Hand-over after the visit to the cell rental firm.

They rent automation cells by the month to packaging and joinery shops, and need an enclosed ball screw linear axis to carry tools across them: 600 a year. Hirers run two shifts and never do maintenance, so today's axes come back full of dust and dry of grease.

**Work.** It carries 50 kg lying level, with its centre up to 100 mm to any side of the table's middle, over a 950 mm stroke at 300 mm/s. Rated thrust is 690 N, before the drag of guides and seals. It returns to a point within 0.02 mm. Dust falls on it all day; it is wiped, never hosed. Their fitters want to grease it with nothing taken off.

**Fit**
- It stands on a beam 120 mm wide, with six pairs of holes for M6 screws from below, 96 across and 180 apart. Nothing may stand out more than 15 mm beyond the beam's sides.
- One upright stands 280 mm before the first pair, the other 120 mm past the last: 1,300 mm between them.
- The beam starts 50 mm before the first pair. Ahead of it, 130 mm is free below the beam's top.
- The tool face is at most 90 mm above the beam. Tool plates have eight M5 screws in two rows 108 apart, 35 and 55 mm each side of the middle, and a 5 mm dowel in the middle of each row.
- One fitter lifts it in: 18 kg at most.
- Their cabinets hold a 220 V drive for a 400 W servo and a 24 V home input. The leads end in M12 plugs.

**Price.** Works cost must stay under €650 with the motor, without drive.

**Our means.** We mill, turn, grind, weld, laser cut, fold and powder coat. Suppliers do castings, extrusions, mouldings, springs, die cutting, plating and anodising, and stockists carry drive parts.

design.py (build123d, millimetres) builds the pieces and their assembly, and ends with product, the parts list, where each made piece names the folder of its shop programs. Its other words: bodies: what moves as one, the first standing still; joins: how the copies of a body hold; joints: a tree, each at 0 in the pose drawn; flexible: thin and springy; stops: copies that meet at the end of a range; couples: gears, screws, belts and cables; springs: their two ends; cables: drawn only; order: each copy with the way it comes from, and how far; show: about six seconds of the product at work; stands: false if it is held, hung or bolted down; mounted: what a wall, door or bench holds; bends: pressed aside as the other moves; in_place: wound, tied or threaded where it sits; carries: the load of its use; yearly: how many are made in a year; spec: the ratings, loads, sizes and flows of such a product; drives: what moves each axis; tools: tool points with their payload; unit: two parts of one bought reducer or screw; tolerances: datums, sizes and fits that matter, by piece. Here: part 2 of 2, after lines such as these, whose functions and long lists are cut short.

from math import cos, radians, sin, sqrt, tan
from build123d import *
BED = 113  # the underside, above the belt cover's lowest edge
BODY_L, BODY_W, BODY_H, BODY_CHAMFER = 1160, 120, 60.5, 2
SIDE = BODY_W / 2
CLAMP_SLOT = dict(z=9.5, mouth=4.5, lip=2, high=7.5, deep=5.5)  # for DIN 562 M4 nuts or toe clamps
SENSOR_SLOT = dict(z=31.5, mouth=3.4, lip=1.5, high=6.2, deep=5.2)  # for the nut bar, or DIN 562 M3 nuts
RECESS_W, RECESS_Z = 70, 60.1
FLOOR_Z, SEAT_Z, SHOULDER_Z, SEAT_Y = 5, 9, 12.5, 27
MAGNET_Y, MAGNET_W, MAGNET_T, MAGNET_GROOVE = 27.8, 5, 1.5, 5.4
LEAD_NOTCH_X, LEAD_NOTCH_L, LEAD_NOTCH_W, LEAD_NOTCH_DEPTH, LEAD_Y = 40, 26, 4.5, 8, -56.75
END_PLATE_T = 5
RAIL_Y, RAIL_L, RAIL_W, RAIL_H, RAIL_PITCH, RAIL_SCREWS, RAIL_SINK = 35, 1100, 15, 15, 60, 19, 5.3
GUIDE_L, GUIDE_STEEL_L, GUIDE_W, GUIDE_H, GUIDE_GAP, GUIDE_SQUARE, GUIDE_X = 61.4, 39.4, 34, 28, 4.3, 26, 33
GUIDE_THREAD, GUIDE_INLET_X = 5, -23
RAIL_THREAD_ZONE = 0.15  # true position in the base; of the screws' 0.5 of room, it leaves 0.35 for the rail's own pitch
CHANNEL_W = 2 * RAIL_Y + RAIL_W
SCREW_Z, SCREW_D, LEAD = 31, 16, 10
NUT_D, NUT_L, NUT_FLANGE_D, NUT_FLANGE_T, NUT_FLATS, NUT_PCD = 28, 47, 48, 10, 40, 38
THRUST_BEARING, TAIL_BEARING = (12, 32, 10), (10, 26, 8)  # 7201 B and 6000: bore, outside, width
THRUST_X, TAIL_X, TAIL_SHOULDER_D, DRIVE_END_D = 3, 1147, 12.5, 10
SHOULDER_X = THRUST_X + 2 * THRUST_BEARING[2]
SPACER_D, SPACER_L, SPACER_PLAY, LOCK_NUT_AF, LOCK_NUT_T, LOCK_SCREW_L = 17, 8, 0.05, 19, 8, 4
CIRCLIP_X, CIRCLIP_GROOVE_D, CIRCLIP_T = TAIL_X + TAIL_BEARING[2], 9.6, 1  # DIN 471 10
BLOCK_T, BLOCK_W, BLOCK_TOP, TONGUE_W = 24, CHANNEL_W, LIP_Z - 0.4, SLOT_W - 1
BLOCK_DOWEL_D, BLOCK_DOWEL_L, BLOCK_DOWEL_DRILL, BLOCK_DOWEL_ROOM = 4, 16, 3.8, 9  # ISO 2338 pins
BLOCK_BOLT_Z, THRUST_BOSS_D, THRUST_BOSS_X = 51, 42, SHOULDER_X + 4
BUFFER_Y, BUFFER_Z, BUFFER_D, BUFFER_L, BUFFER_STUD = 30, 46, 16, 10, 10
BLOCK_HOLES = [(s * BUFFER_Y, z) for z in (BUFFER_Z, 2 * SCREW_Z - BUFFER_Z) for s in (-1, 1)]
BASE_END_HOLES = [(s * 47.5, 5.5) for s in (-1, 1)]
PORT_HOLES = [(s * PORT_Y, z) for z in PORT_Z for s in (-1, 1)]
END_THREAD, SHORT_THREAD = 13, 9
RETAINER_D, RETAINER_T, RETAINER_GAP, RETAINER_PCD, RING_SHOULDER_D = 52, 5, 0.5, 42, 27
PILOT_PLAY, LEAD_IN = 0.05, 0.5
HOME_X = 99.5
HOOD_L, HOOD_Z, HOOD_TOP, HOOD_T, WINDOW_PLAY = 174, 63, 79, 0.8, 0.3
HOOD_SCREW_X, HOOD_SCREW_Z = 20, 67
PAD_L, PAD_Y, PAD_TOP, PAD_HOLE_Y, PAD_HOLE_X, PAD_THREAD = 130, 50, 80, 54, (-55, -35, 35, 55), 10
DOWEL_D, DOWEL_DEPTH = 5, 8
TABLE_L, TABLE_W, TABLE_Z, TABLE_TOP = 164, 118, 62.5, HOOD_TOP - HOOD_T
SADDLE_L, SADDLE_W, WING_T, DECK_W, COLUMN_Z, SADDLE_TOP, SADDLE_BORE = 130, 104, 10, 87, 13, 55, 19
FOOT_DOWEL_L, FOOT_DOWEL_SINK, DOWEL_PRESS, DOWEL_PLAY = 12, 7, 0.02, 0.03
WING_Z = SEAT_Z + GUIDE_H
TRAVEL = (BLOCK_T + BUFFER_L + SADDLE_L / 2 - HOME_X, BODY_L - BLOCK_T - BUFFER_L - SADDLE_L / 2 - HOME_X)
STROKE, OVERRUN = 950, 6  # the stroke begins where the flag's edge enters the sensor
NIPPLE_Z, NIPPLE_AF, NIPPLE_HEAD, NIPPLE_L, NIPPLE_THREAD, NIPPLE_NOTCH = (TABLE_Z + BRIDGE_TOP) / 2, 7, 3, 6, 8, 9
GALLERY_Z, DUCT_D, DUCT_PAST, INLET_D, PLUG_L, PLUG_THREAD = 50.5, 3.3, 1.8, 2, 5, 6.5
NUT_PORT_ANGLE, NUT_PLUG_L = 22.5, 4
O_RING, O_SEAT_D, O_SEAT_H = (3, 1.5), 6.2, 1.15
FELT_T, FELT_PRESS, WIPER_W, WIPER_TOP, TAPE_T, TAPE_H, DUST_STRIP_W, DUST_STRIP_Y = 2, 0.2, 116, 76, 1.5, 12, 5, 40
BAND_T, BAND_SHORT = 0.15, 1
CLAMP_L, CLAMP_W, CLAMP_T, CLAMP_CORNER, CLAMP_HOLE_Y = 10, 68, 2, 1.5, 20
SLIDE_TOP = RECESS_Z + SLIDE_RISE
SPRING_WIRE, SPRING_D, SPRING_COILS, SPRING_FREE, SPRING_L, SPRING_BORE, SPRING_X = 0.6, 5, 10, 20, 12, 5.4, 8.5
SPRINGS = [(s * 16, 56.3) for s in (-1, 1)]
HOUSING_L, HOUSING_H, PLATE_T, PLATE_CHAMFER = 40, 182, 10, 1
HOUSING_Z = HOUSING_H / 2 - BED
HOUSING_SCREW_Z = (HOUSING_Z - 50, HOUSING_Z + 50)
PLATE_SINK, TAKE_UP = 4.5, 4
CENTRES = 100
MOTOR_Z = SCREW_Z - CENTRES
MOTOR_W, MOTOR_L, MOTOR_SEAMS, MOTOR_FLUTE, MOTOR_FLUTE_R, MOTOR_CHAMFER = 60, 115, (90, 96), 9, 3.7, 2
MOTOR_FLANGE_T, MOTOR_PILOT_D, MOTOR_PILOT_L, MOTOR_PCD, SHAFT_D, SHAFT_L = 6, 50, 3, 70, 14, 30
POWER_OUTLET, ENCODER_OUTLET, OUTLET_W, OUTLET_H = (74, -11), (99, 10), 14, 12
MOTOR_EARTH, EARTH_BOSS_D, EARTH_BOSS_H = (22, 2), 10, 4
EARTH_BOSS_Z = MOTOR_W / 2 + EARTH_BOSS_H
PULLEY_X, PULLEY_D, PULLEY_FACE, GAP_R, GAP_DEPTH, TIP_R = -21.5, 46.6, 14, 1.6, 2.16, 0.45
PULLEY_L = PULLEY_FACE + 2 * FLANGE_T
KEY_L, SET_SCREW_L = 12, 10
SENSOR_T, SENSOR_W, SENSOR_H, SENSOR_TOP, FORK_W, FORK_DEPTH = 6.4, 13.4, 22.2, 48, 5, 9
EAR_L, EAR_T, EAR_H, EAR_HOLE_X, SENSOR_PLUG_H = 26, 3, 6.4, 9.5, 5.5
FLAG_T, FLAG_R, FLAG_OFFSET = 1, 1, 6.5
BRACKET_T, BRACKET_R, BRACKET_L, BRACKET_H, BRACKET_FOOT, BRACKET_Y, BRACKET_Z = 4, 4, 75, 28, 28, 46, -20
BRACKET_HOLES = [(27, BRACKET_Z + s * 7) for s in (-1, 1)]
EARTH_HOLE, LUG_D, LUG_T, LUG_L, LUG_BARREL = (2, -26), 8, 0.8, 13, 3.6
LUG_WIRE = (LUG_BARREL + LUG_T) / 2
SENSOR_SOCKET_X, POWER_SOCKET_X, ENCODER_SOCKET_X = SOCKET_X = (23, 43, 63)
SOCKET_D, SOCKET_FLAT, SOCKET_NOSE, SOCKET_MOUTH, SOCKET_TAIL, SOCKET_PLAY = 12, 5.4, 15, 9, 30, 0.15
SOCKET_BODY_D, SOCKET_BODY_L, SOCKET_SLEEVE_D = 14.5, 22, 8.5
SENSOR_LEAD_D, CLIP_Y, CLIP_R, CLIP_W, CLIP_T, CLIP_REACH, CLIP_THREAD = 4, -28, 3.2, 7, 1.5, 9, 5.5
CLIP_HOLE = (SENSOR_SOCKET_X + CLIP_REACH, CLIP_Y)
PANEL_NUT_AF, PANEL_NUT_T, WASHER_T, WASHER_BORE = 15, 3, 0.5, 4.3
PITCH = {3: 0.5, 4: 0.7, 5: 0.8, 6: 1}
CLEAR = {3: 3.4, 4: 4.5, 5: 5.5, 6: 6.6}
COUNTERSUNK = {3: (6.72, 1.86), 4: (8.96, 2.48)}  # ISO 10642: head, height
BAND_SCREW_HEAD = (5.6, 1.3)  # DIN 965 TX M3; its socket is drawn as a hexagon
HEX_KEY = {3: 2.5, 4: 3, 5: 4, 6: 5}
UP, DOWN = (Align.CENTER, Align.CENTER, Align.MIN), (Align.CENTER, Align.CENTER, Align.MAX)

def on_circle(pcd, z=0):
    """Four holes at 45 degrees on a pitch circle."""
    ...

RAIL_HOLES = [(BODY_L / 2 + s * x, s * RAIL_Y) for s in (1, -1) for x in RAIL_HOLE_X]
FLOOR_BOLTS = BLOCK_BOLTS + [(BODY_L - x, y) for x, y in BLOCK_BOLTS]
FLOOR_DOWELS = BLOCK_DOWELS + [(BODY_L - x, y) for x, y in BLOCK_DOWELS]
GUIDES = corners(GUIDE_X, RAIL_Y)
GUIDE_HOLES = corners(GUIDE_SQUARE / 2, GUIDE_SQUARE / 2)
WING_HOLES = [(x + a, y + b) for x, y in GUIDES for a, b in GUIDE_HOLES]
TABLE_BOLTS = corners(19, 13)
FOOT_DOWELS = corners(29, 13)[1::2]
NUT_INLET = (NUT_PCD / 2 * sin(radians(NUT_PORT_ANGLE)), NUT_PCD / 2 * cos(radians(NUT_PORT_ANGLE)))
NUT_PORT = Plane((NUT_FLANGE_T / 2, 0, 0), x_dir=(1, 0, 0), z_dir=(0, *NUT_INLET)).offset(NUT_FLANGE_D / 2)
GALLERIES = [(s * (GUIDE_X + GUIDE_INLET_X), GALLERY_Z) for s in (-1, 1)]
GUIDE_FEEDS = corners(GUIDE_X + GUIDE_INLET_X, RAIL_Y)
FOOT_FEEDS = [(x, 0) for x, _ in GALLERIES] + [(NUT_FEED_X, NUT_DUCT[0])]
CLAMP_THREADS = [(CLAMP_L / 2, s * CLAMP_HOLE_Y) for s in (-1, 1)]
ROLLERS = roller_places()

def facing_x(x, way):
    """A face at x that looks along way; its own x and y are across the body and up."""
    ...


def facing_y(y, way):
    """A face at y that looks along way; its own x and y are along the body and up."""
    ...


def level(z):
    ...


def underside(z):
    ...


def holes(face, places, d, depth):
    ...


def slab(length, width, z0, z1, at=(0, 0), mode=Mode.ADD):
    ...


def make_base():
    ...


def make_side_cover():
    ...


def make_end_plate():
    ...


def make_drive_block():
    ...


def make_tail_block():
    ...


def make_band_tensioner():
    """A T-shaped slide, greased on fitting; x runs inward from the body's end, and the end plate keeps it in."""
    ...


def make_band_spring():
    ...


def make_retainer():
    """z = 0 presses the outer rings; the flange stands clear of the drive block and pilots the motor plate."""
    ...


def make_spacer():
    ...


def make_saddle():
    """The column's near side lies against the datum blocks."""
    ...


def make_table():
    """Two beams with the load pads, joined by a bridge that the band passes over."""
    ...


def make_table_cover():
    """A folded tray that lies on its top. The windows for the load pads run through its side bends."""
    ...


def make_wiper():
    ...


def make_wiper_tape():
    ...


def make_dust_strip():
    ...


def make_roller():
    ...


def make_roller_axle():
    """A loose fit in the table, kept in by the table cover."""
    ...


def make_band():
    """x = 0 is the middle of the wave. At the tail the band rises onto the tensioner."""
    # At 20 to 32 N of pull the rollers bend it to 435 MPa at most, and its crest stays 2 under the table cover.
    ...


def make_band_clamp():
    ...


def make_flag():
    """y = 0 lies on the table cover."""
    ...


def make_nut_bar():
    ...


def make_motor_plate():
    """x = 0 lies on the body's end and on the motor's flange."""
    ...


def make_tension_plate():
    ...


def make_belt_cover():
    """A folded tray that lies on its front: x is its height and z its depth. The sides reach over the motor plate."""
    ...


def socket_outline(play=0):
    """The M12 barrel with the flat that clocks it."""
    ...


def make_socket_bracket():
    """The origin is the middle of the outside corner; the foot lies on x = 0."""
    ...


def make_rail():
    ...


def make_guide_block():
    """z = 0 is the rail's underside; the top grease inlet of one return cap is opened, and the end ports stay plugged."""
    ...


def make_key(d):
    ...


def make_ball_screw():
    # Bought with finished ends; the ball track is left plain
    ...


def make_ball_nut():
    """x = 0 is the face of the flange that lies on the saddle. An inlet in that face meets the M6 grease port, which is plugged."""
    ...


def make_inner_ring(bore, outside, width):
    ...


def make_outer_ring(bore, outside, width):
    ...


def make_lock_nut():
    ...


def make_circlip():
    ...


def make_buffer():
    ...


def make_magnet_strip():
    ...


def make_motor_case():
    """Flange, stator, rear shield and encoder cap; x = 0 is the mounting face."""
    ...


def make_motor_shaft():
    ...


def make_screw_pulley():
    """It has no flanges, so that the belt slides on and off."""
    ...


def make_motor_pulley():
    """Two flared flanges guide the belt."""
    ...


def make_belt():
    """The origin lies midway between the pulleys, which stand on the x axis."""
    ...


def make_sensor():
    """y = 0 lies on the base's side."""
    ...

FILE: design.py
def make_socket(poles):
    """z = 0 is the shoulder behind the panel; the keyed mouth looks along z. Body and sleeve are moulded over the joints and the lead's sheath."""
    barrel = socket_outline()
    with BuildPart() as socket:
        extrude(barrel, SOCKET_NOSE)
        Cylinder(PANEL_NUT_AF / 2, 3, align=DOWN)
        Cylinder(SOCKET_BODY_D / 2, SOCKET_BODY_L, align=DOWN)
        Cone(SOCKET_SLEEVE_D / 2, SOCKET_D / 2, SOCKET_TAIL, align=DOWN)
        with BuildSketch(level(SOCKET_NOSE)):
            Circle(4.2)
            with Locations((0, 4.2)):
                Circle(0.9, mode=Mode.SUBTRACT)
        extrude(amount=-SOCKET_MOUTH, mode=Mode.SUBTRACT)
        with Locations(level(SOCKET_NOSE - SOCKET_MOUTH)), PolarLocations(2.6, poles, start_angle=180 / poles):
            Cylinder(0.5, SOCKET_MOUTH - 3, align=UP)
    return socket.part


def make_earth_lug():
    with BuildPart() as lug:
        Cylinder(LUG_D / 2, LUG_T, align=UP)
        slab(LUG_BARREL, LUG_L, 0, LUG_T, (0, LUG_L / 2))
        with Locations(facing_y(LUG_L, 1)), Locations((0, LUG_WIRE)):
            Cylinder(LUG_BARREL / 2, LUG_L / 2, align=DOWN)
        holes(level(LUG_T), [(0, 0)], WASHER_BORE, LUG_T)
    return lug.part


def make_toothed_washer():
    with BuildPart() as washer:
        with BuildSketch():
            Circle(LUG_D / 2)
            Circle(WASHER_BORE / 2, mode=Mode.SUBTRACT)
            with PolarLocations(LUG_D / 2, 8):
                Rectangle(1.8, 1.2, mode=Mode.SUBTRACT)
        extrude(amount=WASHER_T)
    return washer.part


def make_washer(bore, outside):
    with BuildPart() as washer:
        Cylinder(outside / 2, WASHER_T, align=UP)
        Hole(bore / 2)
    return washer.part


def make_panel_nut():
    with BuildPart() as nut:
        with BuildSketch():
            RegularPolygon(PANEL_NUT_AF / 2, 6, major_radius=False, rotation=30)
            Circle(SOCKET_D / 2, mode=Mode.SUBTRACT)
        extrude(amount=PANEL_NUT_T)
    return nut.part


def make_lead_clip():
    """A P-clip that hangs under z = 0; the lead runs along y."""
    with BuildPart() as clip:
        with BuildSketch(Plane.XZ):
            Rectangle(CLIP_REACH + CLIP_W / 2, CLIP_T, align=(Align.MIN, Align.MAX))
            with Locations((0, -CLIP_R)):
                Circle(CLIP_R)
                Circle(SENSOR_LEAD_D / 2, mode=Mode.SUBTRACT)
        extrude(amount=CLIP_W / 2, both=True)
        holes(level(0), [(CLIP_REACH, 0)], CLEAR[3], CLIP_T)
    return clip.part


def make_grease_nipple():
    """A funnel nipple; its ball valve is left out"""
    with BuildPart() as nipple:
        with BuildSketch():
            RegularPolygon(NIPPLE_AF / 2, 6, major_radius=False)
        extrude(amount=NIPPLE_HEAD)
        Cylinder(3, NIPPLE_L, align=DOWN)
        chamfer(nipple.edges().sort_by(Axis.Z)[0], LEAD_IN)
        with Locations(level(NIPPLE_HEAD)):
            CounterSinkHole(INLET_D / 2, 2.5, counter_sink_angle=120)
    return nipple.part


def make_o_ring(bore, cord):
    with BuildPart() as ring:
        Torus((bore + cord) / 2, cord / 2)
    return ring.part


def make_dowel(d, length):
    with BuildPart() as dowel:
        Cylinder(d / 2, length, align=UP)
        chamfer(dowel.edges().filter_by(GeomType.CIRCLE), d / 10)
    return dowel.part


def hex_socket(z, flats, depth):
    with BuildSketch(level(z)) as socket:
        RegularPolygon(flats / 2, 6, major_radius=False)
    extrude(socket.sketch, -depth, mode=Mode.SUBTRACT)


def make_cap_screw(size, length):
    with BuildPart() as screw:
        Cylinder(size / 2, length, align=DOWN)
        Cylinder({3: 5.5, 4: 7, 5: 8.5, 6: 10}[size] / 2, size, align=UP)
        rims = screw.edges().filter_by(GeomType.CIRCLE).sort_by(Axis.Z)
        chamfer([rims[0], rims[-1]], size / 10)
        hex_socket(size, HEX_KEY[size], 0.55 * size)
    return screw.part


def make_button_screw(size, length):
    head, high = 0.95 * size, 0.55 * size
    with BuildPart() as screw:
        with BuildSketch(Plane.XZ):
            with BuildLine():
                shank = Polyline((0.4 * head, high), (0, high), (0, -length), (0.4 * size, -length),
                                 (size / 2, size / 10 - length), (size / 2, 0), (head, 0), (head, 0.15 * high))
                RadiusArc(shank @ 1, shank @ 0, -1.2 * size)
            make_face()
        revolve(axis=Axis.Z)
        hex_socket(high, HEX_KEY[size] - 0.5, 0.6 * high)
    return screw.part


def make_countersunk_screw(size, length, head, high):
    with BuildPart() as screw:
        Cylinder(size / 2, length, align=DOWN)
        chamfer(screw.edges().sort_by(Axis.Z)[0], size / 10)
        Cone(size / 2, head / 2, high, align=DOWN)
        hex_socket(0, HEX_KEY[size] - 0.5, 0.7 * high)
    return screw.part


def make_set_screw(size, length):
    with BuildPart() as screw:
        Cylinder(size / 2, length, align=DOWN)
        chamfer(screw.edges().sort_by(Axis.Z)[0], size / 10)
        hex_socket(0, size / 2, 0.75 * size)
    return screw.part


if __name__ == "__main__":
    bed = Pos(0, 0, BED)
    middle, tail, home = bed * Pos(BODY_L / 2, 0, 0), bed * Pos(BODY_L, 0, 0), bed * Pos(HOME_X, 0, 0)
    spindle, motor = bed * Pos(0, 0, SCREW_Z), bed * Pos(0, 0, MOTOR_Z)
    to_tail, to_belt, to_near, to_far, turned = Rot(0, 90, 0), Rot(0, -90, 0), Rot(90, 0, 0), Rot(-90, 0, 0), Rot(0, 0, 180)
    screw_hub, motor_hub = (axis * Pos(PULLEY_X, 0, 0) * to_belt for axis in (spindle, motor))
    thrust_places = [spindle * Pos(THRUST_X + k * THRUST_BEARING[2], 0, 0) * to_tail for k in (1, 0)]
    lock_nut_seat = spindle * Pos(THRUST_X - SPACER_L, 0, 0) * to_belt
    socket_places = [bed * Pos(x, BRACKET_Y - BRACKET_T, BRACKET_Z) * to_far * turned for x in SOCKET_X]
    ear_places = [home * Pos(s * EAR_HOLE_X, -SIDE - EAR_T, SENSOR_SLOT["z"]) * to_near for s in (-1, 1)]
    band_ends = [bed * Pos(0, 0, RECESS_Z + BAND_T), tail * turned * Pos(0, 0, SLIDE_TOP + BAND_T)]
    plate_holes = BLOCK_HOLES + BASE_END_HOLES
    nut_seat = home * Pos(SADDLE_L / 2, 0, SCREW_Z)
    wiper_places = [home * facing_x(s * (HOOD_L / 2 - HOOD_T - TAPE_T - FELT_T), s).location for s in (-1, 1)]
    earth_places = [bed * Pos(0, *EARTH_HOLE) * to_tail * turned, motor * Pos(*MOTOR_EARTH, EARTH_BOSS_Z) * turned]

    side_cover, rail, guide_block, magnet_strip = make_side_cover(), make_rail(), make_guide_block(), make_magnet_strip()
    roller, band_clamp, band_spring, buffer = make_roller(), make_band_clamp(), make_band_spring(), make_buffer()
    wiper, wiper_tape, dust_strip = make_wiper(), make_wiper_tape(), make_dust_strip()
    dowel, block_dowel = make_dowel(DOWEL_D, FOOT_DOWEL_L), make_dowel(BLOCK_DOWEL_D, BLOCK_DOWEL_L)
    nipple, o_ring, gallery_plug = make_grease_nipple(), make_o_ring(*O_RING), make_set_screw(5, PLUG_L)
    earth_lug, toothed_washer = make_earth_lug(), make_toothed_washer()
    thrust_inner, thrust_outer = make_inner_ring(*THRUST_BEARING), make_outer_ring(*THRUST_BEARING)
    cap = {size: make_cap_screw(*size) for size in ((3, 20), (4, 12), (4, 14), (4, 16), (5, 20), (5, 50), (6, 16))}
    button = {size: make_button_screw(*size) for size in ((3, 6), (3, 8), (3, 16), (4, 8), (4, 16))}
    countersunk = {size: make_countersunk_screw(size, 16, *COUNTERSUNK[size]) for size in (3, 4)}
    band_screw = make_countersunk_screw(3, 8, *BAND_SCREW_HEAD)
    set_screw, roller_axle = make_set_screw(4, SET_SCREW_L), make_roller_axle()
    washer, panel_nut = make_washer(3.2, 7), make_panel_nut()

    assembly = Compound(children=[
        bed * make_base(),  # Base-1
        middle * side_cover,  # Side cover-1
        middle * turned * side_cover,  # Side cover-2
        *[middle * Pos(0, s * MAGNET_Y, RECESS_Z) * magnet_strip for s in (1, -1)],  # Magnet strip
        *[middle * Pos(0, s * RAIL_Y, SEAT_Z) * rail for s in (1, -1)],  # Rail
        *[bed * Pos(x, y, SEAT_Z + RAIL_H - RAIL_SINK) * cap[4, 16] for x, y in RAIL_HOLES],  # Rail screw
        bed * make_drive_block(),  # Drive block-1
        tail * turned * make_tail_block(),  # Tail block-1
        *[bed * Pos(x, y, BLOCK_BOLT_Z) * cap[5, 50] for x, y in FLOOR_BOLTS],  # End block screw
        *[bed * Pos(x, y, SEAT_Z - BLOCK_DOWEL_L / 2) * block_dowel for x, y in FLOOR_DOWELS],  # End block dowel
        *[end * Pos(BLOCK_T, s * BUFFER_Y, BUFFER_Z) * to_tail * buffer for end in (bed, tail * turned) for s in (-1, 1)],  # Buffer
        tail * make_end_plate(),  # End plate-1
        *[tail * Pos(END_PLATE_T, y, z) * to_tail * countersunk[4] for y, z in plate_holes],  # End plate screw
        *[tail * Pos(END_PLATE_T, y, z) * to_tail * countersunk[3] for y, z in PORT_HOLES],  # Tail port screw

        spindle * make_ball_screw(),  # Ball screw-1
        *[place * thrust_inner for place in thrust_places],  # Thrust bearing inner
        *[place * thrust_outer for place in thrust_places],  # Thrust bearing outer
        spindle * Pos(THRUST_X, 0, 0) * to_belt * make_retainer(),  # Bearing retainer-1
        *[spindle * Pos(-RETAINER_GAP - RETAINER_T, y, z) * to_belt * cap[4, 12] for y, z in on_circle(RETAINER_PCD)],  # Retainer screw
        spindle * Pos(THRUST_X, 0, 0) * to_belt * make_spacer(),  # Bearing spacer-1
        lock_nut_seat * make_lock_nut(),  # Lock nut-1
        lock_nut_seat * Pos(0, THRUST_BEARING[0] / 2 + LOCK_SCREW_L, LOCK_NUT_T / 2) * to_far * make_set_screw(3, LOCK_SCREW_L),  # Lock nut screw-1
        spindle * Pos(TAIL_X, 0, 0) * to_tail * make_inner_ring(*TAIL_BEARING),  # Tail bearing inner-1
        spindle * Pos(TAIL_X, 0, 0) * to_tail * make_outer_ring(*TAIL_BEARING),  # Tail bearing outer-1
        spindle * Pos(CIRCLIP_X, 0, 0) * to_tail * make_circlip(),  # Circlip-1

        *[home * Pos(x, y, SEAT_Z) * Rot(0, 0, 180 * (x < 0)) * guide_block for x, y in GUIDES],  # Guide block
        home * make_saddle(),  # Saddle-1
        *[home * Pos(x, y, WING_Z + WING_T) * cap[4, 14] for x, y in WING_HOLES],  # Saddle screw
        nut_seat * make_ball_nut(),  # Ball nut-1
        nut_seat * NUT_PORT.location * make_set_screw(6, NUT_PLUG_L),  # Nut port screw-1
        *[home * Pos(SADDLE_L / 2 + NUT_FLANGE_T, y, z) * to_tail * cap[5, 20] for y, z in on_circle(NUT_PCD, SCREW_Z)],  # Flange screw
        home * make_table(),  # Table-1
        *[home * Pos(x, y, TABLE_Z) * cap[6, 16] for x, y in TABLE_BOLTS],  # Table screw
        *[home * Pos(x, y, SADDLE_TOP - FOOT_DOWEL_SINK) * dowel for x, y in FOOT_DOWELS],  # Table dowel
        *[home * Pos(x, TABLE_W / 2, NIPPLE_Z) * to_far * nipple for x, _ in FOOT_FEEDS],  # Grease nipple
        *[home * Pos(x, 0, z) * way * Pos(0, 0, DECK_W / 2) * gallery_plug for way in (to_near, to_far) for x, z in GALLERIES],  # Gallery screw
        *[home * Pos(x, y, WING_Z - O_SEAT_H / 2) * o_ring for x, y in GUIDE_FEEDS],  # O-ring
        *[home * Pos(x, y, SADDLE_TOP - O_SEAT_H / 2) * o_ring for x, y in FOOT_FEEDS],  # O-ring
        nut_seat * Pos(-O_SEAT_H / 2, *NUT_INLET) * to_tail * o_ring,  # O-ring-8
        *[home * Pos(x, 0, z) * to_near * roller for x, z in ROLLERS],  # Band roller
        *[home * Pos(x, 0, z) * to_near * roller_axle for x, z in ROLLERS],  # Roller axle
        home * underside(HOOD_TOP).location * make_table_cover(),  # Table cover-1
        *[place * wiper for place in wiper_places],  # Wiper
        *[place * wiper_tape for place in wiper_places],  # Wiper tape
        *[home * Pos(0, s * DUST_STRIP_Y, TABLE_Z) * dust_strip for s in (-1, 1)],  # Dust strip
        home * Pos(0, -SIDE, 0) * make_flag(),  # Sensor flag-1
        *[home * Pos(s * HOOD_SCREW_X, -SIDE - FLAG_T, HOOD_SCREW_Z) * to_near * button[3, 16] for s in (-1, 1)],  # Flag screw
        *[home * Pos(s * HOOD_SCREW_X, SIDE, HOOD_SCREW_Z) * to_far * button[3, 16] for s in (-1, 1)],  # Table cover screw

        home * Pos(0, 0, RECESS_Z) * make_band(),  # Sealing band-1
        *[end * Pos(CLAMP_L / 2, 0, 0) * band_clamp for end in band_ends],  # Band clamp
        *[end * Pos(x, y, CLAMP_T) * band_screw for end in band_ends for x, y in CLAMP_THREADS],  # Band screw
        tail * turned * make_band_tensioner(),  # Band tensioner-1
        *[tail * Pos(-SPRING_X, y, z) * to_belt * band_spring for y, z in SPRINGS],  # Band spring

        bed * make_motor_plate(),  # Motor plate-1
        *[bed * Pos(PLATE_SINK - PLATE_T, y, z) * to_belt * cap[4, 16] for y, z in plate_holes],  # Motor plate screw
        *[bed * Pos(-PLATE_T, y, z) * to_belt * cap[3, 20] for y, z in PORT_HOLES],  # Drive port screw
        motor * make_motor_case(),  # Motor case-1
        motor * make_motor_shaft(),  # Motor shaft-1
        motor * Pos(-PLATE_T, 0, 0) * to_tail * make_tension_plate(),  # Tension plate-1
        *[motor * Pos(MOTOR_FLANGE_T, y, z) * to_tail * cap[4, 16] for y, z in on_circle(MOTOR_PCD)],  # Motor screw
        spindle * make_key(DRIVE_END_D),  # Screw key-1
        motor * make_key(SHAFT_D),  # Motor key-1
        screw_hub * make_screw_pulley(),  # Screw pulley-1
        motor_hub * make_motor_pulley(),  # Motor pulley-1
        screw_hub * Pos(0, DRIVE_END_D / 2 + SET_SCREW_L, 0) * to_far * set_screw,  # Set screw-1
        motor_hub * Pos(0, SHAFT_D / 2 + SET_SCREW_L, 0) * to_far * set_screw,  # Set screw-2
        motor_hub * Pos(CENTRES / 2, 0, 0) * make_belt(),  # Timing belt-1
        bed * Pos(-HOUSING_L, 0, HOUSING_Z) * to_tail * make_belt_cover(),  # Belt cover-1
        *[bed * Pos(-PLATE_T / 2, 0, z) * way * Pos(0, 0, SIDE) * button[4, 16] for way in (to_near, to_far) for z in HOUSING_SCREW_Z],  # Belt cover screw

        home * Pos(0, -SIDE, 0) * make_sensor(),  # Home sensor-1
        home * Pos(0, SENSOR_SLOT["lip"] - SIDE, SENSOR_SLOT["z"]) * to_far * make_nut_bar(),  # Nut bar-1
        *[place * washer for place in ear_places],  # Sensor washer
        *[place * Pos(0, 0, WASHER_T) * button[3, 8] for place in ear_places],  # Sensor screw
        bed * Pos(SENSOR_SOCKET_X, CLIP_Y, 0) * make_lead_clip(),  # Lead clip-1
        bed * Pos(*CLIP_HOLE, -CLIP_T) * Rot(180, 0, 0) * button[3, 6],  # Clip screw-1
        bed * Pos(0, BRACKET_Y, BRACKET_Z) * make_socket_bracket(),  # Socket bracket-1
        *[bed * Pos(BRACKET_T, y, z) * to_tail * cap[4, 12] for y, z in BRACKET_HOLES],  # Bracket screw
        socket_places[0] * make_socket(4),  # Sensor socket-1
        socket_places[1] * make_socket(4),  # Power socket-1
        socket_places[2] * make_socket(8),  # Encoder socket-1
        *[place * Pos(0, 0, BRACKET_T) * panel_nut for place in socket_places],  # Panel nut
        *[place * earth_lug for place in earth_places],  # Earth lug
        *[place * Pos(0, 0, LUG_T) * toothed_washer for place in earth_places],  # Toothed washer
        *[place * Pos(0, 0, LUG_T + WASHER_T) * button[4, 8] for place in earth_places],  # Earth screw
    ])


def each(name, last, first=1):
    return [f"{name}-{k}" for k in range(first, last + 1)]


def put(copies, way=None, travel=30):
    step = {"put": [copies] if isinstance(copies, str) else copies}
    return {**step, "from": way, "travel": travel} if way else step


def made(folder, material, finish, **more):
    return {"folder": folder, "material": material, "finish": finish, **more}


def bought(name, material, finish, grams, *threads):
    return {"bought": name, "material": material, "finish": finish, "grams": grams, "threads": list(threads)}


def thread(male, d, pitch, start, end):
    return {"male": male, "d": d, "pitch": pitch, "from": start, "to": end}


def lead(d, *way, finish="black rubber"):
    return {"d": d, "finish": finish, "through": [["frame", [x, y, BED + z], heading] for x, y, z, heading in way]}


ABOVE, BELOW, TAIL_END, BELT_END, FAR, NEAR = [0, 0, 1], [0, 0, -1], [1, 0, 0], [-1, 0, 0], [0, 1, 0], [0, -1, 0]
PROFILE, PLATE, STAINLESS = "aluminium 6063-T6", "aluminium 6061-T6", "stainless steel 304"
BODY_FINISH, BAND_FINISH = "#cad1ee anodised aluminium", "#cad1ee stainless steel"
GUIDE = "linear guide HGR15 rail 1100 with two HGH15CA blocks, grade H, greased from the top"
BALL_SCREW = "ball screw SFU1610 C7 with finished ends and flanged nut without axial play, grease inlet in the flange's face"
THRUST = "angular contact ball bearing 7201 B 2RS 12x32x10, of a pair matched back to back (DB) for light preload"
SERVO = "AC servo motor 60 frame 220 V 400 W 1.27 Nm 3000 rpm with 17-bit encoder"
OUTLET_Z = MOTOR_Z + MOTOR_W / 2 + OUTLET_H / 2
SOCKET_Y = BRACKET_Y - BRACKET_T - SOCKET_TAIL
PAYLOAD_KG, RATED_N = 50, 690  # 2 pi x 1.27 N m x 0.9 (screw) x 0.97 (belt) / 10 mm lead

product = {
    "name": "Enclosed ball screw linear axis",
    "yearly": 600,
    "pieces": {
        "Base": made("base", PROFILE, BODY_FINISH),
        "Side cover": made("side_cover", PROFILE, BODY_FINISH),
        "End plate": made("end_plate", PLATE, BODY_FINISH),
        "Drive block": made("drive_block", PLATE, "aluminium"),
        "Tail block": made("tail_block", PLATE, "aluminium"),
        "Bearing retainer": made("bearing_retainer", "steel C45", "blackened steel"),
        "Bearing spacer": made("bearing_spacer", "steel C45", "blackened steel"),
        "Saddle": made("saddle", PLATE, "aluminium"),
        "Table": made("table", PLATE, "#ecece6 anodised aluminium"),
        "Table cover": made("table_cover", "steel DC01", "#f2f2e2 paint"),
        "Wiper": made("wiper", "felt", "light grey felt"),
        "Band roller": made("band_roller", "acetal (POM)", "white plastic"),
        "Roller axle": made("roller_axle", "stainless steel 303", "stainless steel"),
        "Sealing band": made("sealing_band", "stainless spring steel 301", BAND_FINISH, flexible=True),
        "Band clamp": made("band_clamp", STAINLESS, BAND_FINISH),
        "Band tensioner": made("band_tensioner", PLATE, "dark grey anodised aluminium"),
        "Band spring": made("band_spring", "spring steel", "steel"),
        "Sensor flag": made("sensor_flag", STAINLESS, "stainless steel"),
        "Motor plate": made("motor_plate", PLATE, "#f2f2e2 paint"),
        "Tension plate": made("tension_plate", "mild steel S235", "zinc steel"),
        "Belt cover": made("belt_cover", "steel DC01", "#f2f2e2 paint"),
        "Socket bracket": made("socket_bracket", "structural steel S355", "zinc steel"),
        "Nut bar": made("nut_bar", "mild steel S235", "zinc steel"),

        "Rail": bought(GUIDE, "steel", "steel", 1595),
        "Guide block": bought(GUIDE, "steel", "steel", 180, *[
            thread(False, 4, PITCH[4], [x, y, GUIDE_H], [x, y, GUIDE_H - GUIDE_THREAD]) for x, y in GUIDE_HOLES]),
        "Ball screw": bought(BALL_SCREW, "steel", "steel", 1650, thread(True, 12, 1, [PULLEY_X + PULLEY_L / 2, 0, 0], [0, 0, 0])),
        "Ball nut": bought(BALL_SCREW, "steel", "steel", 240, thread(False, 6, PITCH[6], list(NUT_PORT.origin), list(NUT_PORT.offset(-NUT_PLUG_L).origin))),
        "Thrust bearing inner": bought(THRUST, "steel", "steel", 12),
        "Thrust bearing outer": bought(THRUST, "steel", "steel", 25),
        "Tail bearing inner": {"bought": "BEARING 6000"},
        "Tail bearing outer": {"bought": "BEARING 6000"},
        "Lock nut": bought("bearing lock nut RN12 M12x1", "steel", "blackened steel", 15, thread(False, 12, 1, [0, 0, 0], [0, 0, LOCK_NUT_T]),
                           thread(False, 3, PITCH[3], [0, LOCK_NUT_AF / 2, LOCK_NUT_T / 2], [0, THRUST_BEARING[0] / 2, LOCK_NUT_T / 2])),
        "Lock nut screw": {"bought": "ISO4026 M3x4"},
        "Circlip": {**bought("circlip DIN 471 10x1", "spring steel", "blackened steel", 0.4), "flexible": True},
        "Buffer": bought("polyurethane buffer 16 x 10, 95 Shore A, with M4 stud", "TPU", "black rubber", 5,
                         thread(True, 4, PITCH[4], [0, 0, 0], [0, 0, -BUFFER_STUD])),
        "Magnet strip": bought("self-adhesive magnetic strip 5 x 1.5", "rubber", "black rubber", 32),
        "Wiper tape": bought("double-sided acrylic foam tape 12 x 1.5", "foam", "grey rubber", 1.5),
        "Dust strip": bought("self-adhesive felt tape 5 x 2", "felt", "light grey felt", 0.5),
        "Grease nipple": bought("grease nipple DIN 3405 A M6", "steel", "zinc steel", 2, thread(True, 6, PITCH[6], [0, 0, 0], [0, 0, -NIPPLE_L])),
        "Gallery screw": {"bought": "ISO4026 M5x5"},  # this and the next are plugs, set with thread sealant
        "Nut port screw": {"bought": "ISO4026 M6x4"},
        "O-ring": {"bought": "ORING 3x1.5", "material": "rubber NBR"},
        "Motor case": bought(SERVO, "aluminium", "#a9aec6 paint", 1150,
                             thread(False, 4, PITCH[4], [*MOTOR_EARTH, EARTH_BOSS_Z], [*MOTOR_EARTH, EARTH_BOSS_Z - SHORT_THREAD])),
        "Motor shaft": bought(SERVO, "steel", "steel", 150),  # the rotor's magnets are weighed with the case
        "Screw key": bought("parallel key DIN 6885 A 3x3x12", "steel", "steel", 0.8),
        "Motor key": bought("parallel key DIN 6885 A 5x5x12", "steel", "steel", 2.2),
        **{name: bought(f"timing pulley HTD 30-5M, anodised, {kind}, bore {bore} H7 with keyway", "aluminium", "aluminium", grams,
                        thread(False, 4, PITCH[4], [0, PULLEY_D / 2, 0], [0, bore / 2, 0])) for name, kind, bore, grams in (
            ("Screw pulley", "without flanges", DRIVE_END_D, 60), ("Motor pulley", "with two flanges", SHAFT_D, 64))},
        "Timing belt": bought("timing belt HTD 350-5M-12", "rubber", "black rubber", 14),
        "Home sensor": bought("slot photo sensor EE-SX672 24 V 35 mA with plug", "plastic", "#adad9a plastic", 4),
        **{name: bought(f"panel connector {kind}, overmoulded on its lead", "brass", "nickel", 18,
                        thread(True, SOCKET_D, 1, [0, 0, 0], [0, 0, SOCKET_NOSE])) for name, kind in (
            ("Sensor socket", "M12 A-coded 4-pin 60 V 4 A"),
            ("Power socket", "M12 S-coded 3+PE 630 V 12 A"),
            ("Encoder socket", "M12 A-coded 8-pin shielded 30 V 2 A"))},
        "Panel nut": bought("panel nut M12x1", "brass", "nickel", 2, thread(False, SOCKET_D, 1, [0, 0, 0], [0, 0, PANEL_NUT_T])),
        "Lead clip": bought("nylon P-clip for 4 mm cable", "PA6", "black plastic", 0.3),
        "Clip screw": {"bought": "ISO7380 M3x6"},
        "Sensor washer": {"bought": "ISO7089 M3"},
        "Earth lug": bought("crimp ring terminal M4 1 mm2", "copper", "tin", 0.9),
        "Toothed washer": bought("toothed lock washer DIN 6797 A 4.3", "spring steel", "zinc steel", 0.1),
        "Earth screw": {"bought": "ISO7380 M4x8"},
        "Rail screw": {"bought": "ISO4762 M4x16"},
        "End block screw": {"bought": "ISO4762 M5x50"},
        "End block dowel": {"bought": "ISO2338 4x16"},
        "End plate screw": {"bought": "ISO10642 M4x16"},
        "Tail port screw": {"bought": "ISO10642 M3x16"},
        "Drive port screw": {"bought": "ISO4762 M3x20"},
        "Retainer screw": {"bought": "ISO4762 M4x12"},
        "Saddle screw": {"bought": "ISO4762 M4x14"},
        "Flange screw": {"bought": "ISO4762 M5x20"},
        "Table screw": {"bought": "ISO4762 M6x16"},
        "Table dowel": {"bought": "ISO2338 5x12"},
        "Flag screw": {"bought": "ISO7380 M3x16"},
        "Table cover screw": {"bought": "ISO7380 M3x16"},
        "Band screw": bought("countersunk screw DIN 965 TX M3x8", STAINLESS, "stainless steel", 0.5,
                             thread(True, 3, PITCH[3], [0, 0, -BAND_SCREW_HEAD[1]], [0, 0, -8])),
        "Motor plate screw": {"bought": "ISO4762 M4x16"},
        "Motor screw": {"bought": "ISO4762 M4x16"},
        "Set screw": {"bought": "ISO4026 M4x10"},
        "Belt cover screw": {"bought": "ISO7380 M4x16"},
        "Sensor screw": {"bought": "ISO7380 M3x8"},
        "Bracket screw": {"bought": "ISO4762 M4x12"},
    },
    "bodies": {
        "frame": ["Base-1"],
        "carriage": ["Saddle-1", "Table-1", "Table cover-1", "Ball nut-1", "Sensor flag-1", *each("Guide block", 4),
                     *each("Saddle screw", 16), *each("Flange screw", 4), *each("Table screw", 4),
                     *each("Roller axle", 4), *each("Flag screw", 2), *each("Table cover screw", 2), *each("Table dowel", 2),
                     *each("Grease nipple", 3), *each("Gallery screw", 4), "Nut port screw-1", *each("O-ring", 8),
                     *each("Wiper", 2), *each("Wiper tape", 2), *each("Dust strip", 2)],
        **{f"roller {k}": [f"Band roller-{k}"] for k in range(1, 5)},
        "spindle": ["Ball screw-1", *each("Thrust bearing inner", 2), "Tail bearing inner-1", "Bearing spacer-1", "Lock nut-1",
                    "Lock nut screw-1", "Circlip-1", "Screw key-1", "Screw pulley-1", "Set screw-1"],
        "rotor": ["Motor shaft-1", "Motor key-1", "Motor pulley-1", "Set screw-2"],
    },
    "joins": [
        *[[f"Magnet strip-{k}", f"Side cover-{k}", "glue"] for k in (1, 2)],
        ["Circlip-1", "Ball screw-1", "snap"],
        *[[dowel, "Saddle-1", "press"] for dowel in each("Table dowel", 2)],
        *[[dowel, copy, "press"] for dowel in each("End block dowel", 2) for copy in ("Base-1", "Drive block-1")],
        *[[dowel, copy, "press"] for dowel in each("End block dowel", 4, 3) for copy in ("Base-1", "Tail block-1")],
        *[[f"Wiper tape-{k}", copy, "glue"] for k in (1, 2) for copy in ("Table cover-1", f"Wiper-{k}")],
        *[[strip, "Table-1", "glue"] for strip in each("Dust strip", 2)],
    ],
    "joints": [
        {"name": "travel", "type": "slide", "on": "frame", "moves": "carriage", "at": [HOME_X, 0, BED + SCREW_Z], "axis": TAIL_END, "range": TRAVEL},
        {"name": "screw", "type": "hinge", "on": "frame", "moves": "spindle", "at": [SHOULDER_X, 0, BED + SCREW_Z], "axis": TAIL_END},
        {"name": "motor", "type": "hinge", "on": "frame", "moves": "rotor", "at": [0, 0, BED + MOTOR_Z], "axis": TAIL_END},
        *[{"name": f"idler {k}", "type": "hinge", "on": "carriage", "moves": f"roller {k}", "at": [HOME_X + x, 0, BED + z], "axis": FAR}
          for k, (x, z) in enumerate(ROLLERS, 1)],
    ],
    # A pair of buffers has 2300 N/mm. In a crash at full speed, with the payload and with peak thrust still on, it gives 3.1;
    # the wipers then stay 1.2 clear of the band clamps, and the flange screws 1.7 of the tail block.
    # The thrust bearings take 5.7 kN at most, of a static axial rating of about 14 kN.
    "stops": [
        {"joint": "travel", "at": TRAVEL[0], "between": ["Saddle-1", "Buffer-1"]},
        {"joint": "travel", "at": TRAVEL[1], "between": ["Saddle-1", "Buffer-3"]},
    ],
    "couples": [
        {"follows": "screw", "drive": "travel", "ratio": -360 / LEAD, "between": ["Ball screw-1", "Ball nut-1"], "unit": True},
        {"follows": "motor", "drive": "screw", "between": ["Motor pulley-1", "Screw pulley-1"], "belt": "Timing belt-1"},
    ],
    # The table carries the band's wave along with it, but only its rollers touch the band
    "bends": [["Sealing band-1", copy] for copy in ("Table-1", *each("Band roller", 4))],
    "springs": [{"copy": f"Band spring-{k}", "from": ["frame", [BODY_L - SPRING_X, y, BED + z]], "to": ["frame", [BODY_L - SPRING_X - SPRING_L, y, BED + z]]}
                for k, (y, z) in enumerate(SPRINGS, 1)],
    # The screw's whirling speed, not the motor, limits the travel to 300 mm/s.
    "drives": [{"joint": "travel", "by": ["Motor case-1", "Motor shaft-1"], "rated": RATED_N, "peak": 3 * RATED_N, "speed": 300, "brake": False}],
    "tools": [{"on": "Table-1", "at": [HOME_X, 0, BED + PAD_TOP], "payload_kg": PAYLOAD_KG}],
    "carries": [{"on": ["Table-1"], "newtons": 9.81 * PAYLOAD_KG}],

    # The servo drive, controller, stop button and contactor stand in a cabinet; the stop button cuts the drive's supply.
    # Motor:   220 V three-phase from the 400 W drive, 2.8 A rated, 8.4 A peak; power socket (12 A), 4 x 0.75 mm2 with earth.
    #          The drive guards it against overload. The earth core ends on the motor's case, and a wire bonds that to a bare spot on the motor plate.
    # Encoder: 5 V, 0.2 A from the drive's feedback port; encoder socket, three shielded pairs.
    # Sensor:  24 V, 35 mA from the controller, output to its home input; sensor socket, 4 x 0.14 mm2 in the lower T-slot.
    #          The 4 mm lead is threaded up through the notch before its plug for the sensor is crimped on.
    # Each socket comes moulded onto its lead, so no terminal lies open and the sheath takes any pull.
    "cables": [
        lead(6, (*POWER_OUTLET, OUTLET_Z, BELT_END), (POWER_SOCKET_X + 8, -6, BRACKET_Z - 5, [-1, 0.8, 0.7]),
             (POWER_SOCKET_X, SOCKET_Y, BRACKET_Z, FAR)),
        lead(2, (MOTOR_EARTH[0], MOTOR_EARTH[1] - LUG_L, MOTOR_Z + EARTH_BOSS_Z + LUG_WIRE, NEAR),
             (MOTOR_EARTH[0] / 2 + 1, MOTOR_EARTH[1] - LUG_L - 10, EARTH_HOLE[1] - 3.5, [-1, 0, 0.3]),
             (LUG_WIRE, EARTH_HOLE[0] - LUG_L, EARTH_HOLE[1], FAR), finish="green and yellow plastic"),
        lead(5, (ENCODER_OUTLET[0] + OUTLET_W / 2, ENCODER_OUTLET[1] - OUTLET_W / 2, OUTLET_Z, NEAR),
             (ENCODER_SOCKET_X + 24, -18, BRACKET_Z, [-1, 0, 0.3]), (ENCODER_SOCKET_X, SOCKET_Y, BRACKET_Z, FAR)),
        lead(SENSOR_LEAD_D, (HOME_X, -SIDE - SENSOR_W / 2, SENSOR_TOP - SENSOR_H - SENSOR_PLUG_H, BELOW),
             (HOME_X - 12.5, -SIDE - 3.5, CLAMP_SLOT["z"] - 2, [-1, 0.25, 0]), (HOME_X - 25, -SIDE - 0.5, CLAMP_SLOT["z"], [-1, 0.3, 0]),
             (HOME_X - 41, LEAD_Y, CLAMP_SLOT["z"], BELT_END), (LEAD_NOTCH_X + 2, LEAD_Y, 3, [-1, 0, -1]),
             (LEAD_NOTCH_X - 3, LEAD_Y + 0.5, -2, [-1, 0.2, -0.9]), (SENSOR_SOCKET_X + 3, LEAD_Y + 10, -6.3, [-0.6, 1, 0]),
             *[(SENSOR_SOCKET_X, CLIP_Y + s * CLIP_W / 2, -CLIP_R, FAR) for s in (-1, 1)],
             (SENSOR_SOCKET_X, SOCKET_Y, BRACKET_Z, FAR)),
    ],
    "order": [
        put("Base-1"),
        put(each("Rail", 2), ABOVE, 50),
        # The near rail is tightened against its shoulder; the far one stays snug until the saddle has been run along it.
        put(each("Rail screw", 2 * RAIL_SCREWS), ABOVE, 50),
        put(each("Guide block", 4), BELT_END, 180),
        put("Nut bar-1", BELT_END, 130),
        {"group": "thrust end", "steps": [
            put("Drive block-1"),
            # The matched bearings go in with the wide faces of their outer rings together; the lock nut closes the inner rings and so preloads them
            put(["Thrust bearing outer-1", "Thrust bearing inner-1"], BELT_END),
            put(["Thrust bearing outer-2", "Thrust bearing inner-2"], BELT_END),
            put("Bearing retainer-1", BELT_END),
            put(each("Retainer screw", 4), BELT_END),
            put(each("Buffer", 2), TAIL_END)]},
        {"group": "saddle", "steps": [
            put("Saddle-1"),
            put(each("Gallery screw", 2), NEAR),
            put(each("Gallery screw", 4, 3), FAR),
            put(each("Table dowel", 2), ABOVE)]},
        put(each("O-ring", 4), ABOVE),
        put("@saddle", ABOVE, 50),
        put(each("Saddle screw", 16), ABOVE),
        {"group": "screw set", "steps": [put(["Ball screw-1", "Ball nut-1"]), put("Nut port screw-1", list(NUT_PORT.z_dir))]},
        put("O-ring-8", TAIL_END),
        {"put": ["@screw set"], "path": [[220, 0, 0], [0, 0, 60]]},
        # Each end block slides on along the datum shoulder. Its plate draws it flush with the base's end before it is dowelled and tightened.
        put("@thrust end", BELT_END, 80),
        put("Bearing spacer-1", BELT_END, 50),
        put("Lock nut-1", BELT_END, 40),
        put("Lock nut screw-1", FAR),
        put(["Tail bearing inner-1", "Tail bearing outer-1"], TAIL_END),
        put("Circlip-1", TAIL_END),
        {"group": "tail end", "steps": [put("Tail block-1"), put(each("Buffer", 4, 3), BELT_END)]},
        put("@tail end", TAIL_END, 50),
        put(each("Band spring", 2), TAIL_END),
        put("Band tensioner-1", TAIL_END),
        put("End plate-1", TAIL_END),
        put(each("End plate screw", 6), TAIL_END),
        put("Motor plate-1", BELT_END, 50),
        put(each("Motor plate screw", 6), BELT_END, 50),
        put(each("End block screw", 8), ABOVE, 70),
        put(each("End block dowel", 4), BELOW),
        # The nut is tightened last, with the carriage next to the thrust bearings, where the screw centres it.
        put(each("Flange screw", 4), TAIL_END),
        put(each("Side cover", 2), ABOVE, 40),
        put(each("Drive port screw", 4), BELT_END, 50),
        put(each("Tail port screw", 4), TAIL_END),
        put(each("Magnet strip", 2), ABOVE),
        {"group": "table", "steps": [put("Table-1"), put(each("Grease nipple", 3), FAR), put(each("Dust strip", 2), BELOW)]},
        put(each("O-ring", 7, 5), ABOVE),
        put("@table", ABOVE),
        put(each("Table screw", 4), ABOVE, 40),
        put(each("Band roller", 2), ABOVE),
        put(each("Roller axle", 2), FAR, 130),
        put("Sealing band-1", ABOVE),
        put(each("Band clamp", 2), ABOVE),
        put(each("Band screw", 4), ABOVE),
        # The band is clamped slack. The pressing rollers take the slack up and draw the tensioner to the middle of its travel.
        put(each("Band roller", 4, 3), ABOVE),
        put(each("Roller axle", 4, 3), FAR, 130),
        {"group": "table cover", "steps": [put("Table cover-1"), *[
            put(f"{name}-{k}", way) for k, way in ((1, TAIL_END), (2, BELT_END)) for name in ("Wiper tape", "Wiper")]]},
        put("@table cover", ABOVE),
        put(each("Table cover screw", 2), FAR),
        put("Home sensor-1", NEAR),
        put(each("Sensor washer", 2), NEAR),
        put(each("Sensor screw", 2), NEAR),
        put("Sensor flag-1", ABOVE, 50),
        put(each("Flag screw", 2), NEAR),
        put("Socket bracket-1", FAR, 50),
        put(each("Bracket screw", 2), TAIL_END),
        put("Sensor socket-1", NEAR, 20),
        put("Panel nut-1", FAR),
        put("Lead clip-1", BELOW),
        put("Clip screw-1", BELOW),
        put("Earth lug-1", TAIL_END),
        put("Toothed washer-1", TAIL_END),
        put("Earth screw-1", TAIL_END),
        {"group": "motor", "steps": [
            put(["Motor case-1", "Motor shaft-1"]), put("Earth lug-2", ABOVE), put("Toothed washer-2", ABOVE), put("Earth screw-2", ABOVE)]},
        put("@motor", TAIL_END, 40),
        put("Tension plate-1", BELT_END, 40),
        put(each("Motor screw", 4), TAIL_END, 130),
        put(["Power socket-1", "Encoder socket-1"], NEAR, 20),
        put(each("Panel nut", 3, 2), FAR),
        put(["Screw key-1", "Motor key-1"], ABOVE, 10),
        put("Screw pulley-1", BELT_END),
        put("Motor pulley-1", BELT_END),
        put(each("Set screw", 2), FAR),
        # The belt is endless: with the motor raised it is looped round the motor pulley and slid onto the other
        {"put": ["Timing belt-1"], "in_place": "wound"},
        put("Belt cover-1", BELT_END, 50),
        put(each("Belt cover screw", 2), NEAR),
        put(each("Belt cover screw", 4, 3), FAR),
    ],
    "show": [
        {"move": {"travel": OVERRUN + STROKE}, "seconds": 3.3, "steady": True},
        {"move": {"travel": OVERRUN}, "seconds": 3.3, "steady": True},
    ],
    "tolerances": {
        "Base": {"general": "ISO 2768-mK",  # datums: rail seat, ground shoulder, motor end
                 "datums": [[BLOCK_T, -RAIL_Y, SEAT_Z], [BLOCK_T, -CHANNEL_W / 2, SHOULDER_Z - 1], [0, 0, FLOOR_Z / 2]],
                 "features": [{"at": [x, y, SEAT_Z / 2], "position": RAIL_THREAD_ZONE} for x, y in RAIL_HOLES]},
        "together": [["Base", "Drive block"], ["Base", "Tail block"]],
    },
    "stands": False,  # it is bolted into a machine, whose guard keeps hands from the carriage
    "mounted": ["Base-1"],
    "spec": {
        "size": [HOUSING_L + BODY_L + END_PLATE_T, None, BED + PAD_TOP],
        "grams": 15500,
        "volts": 220, "watts": 400,
        "loads": [{"on": "Table-1", "newtons": RATED_N, "way": TAIL_END}],
    },
}
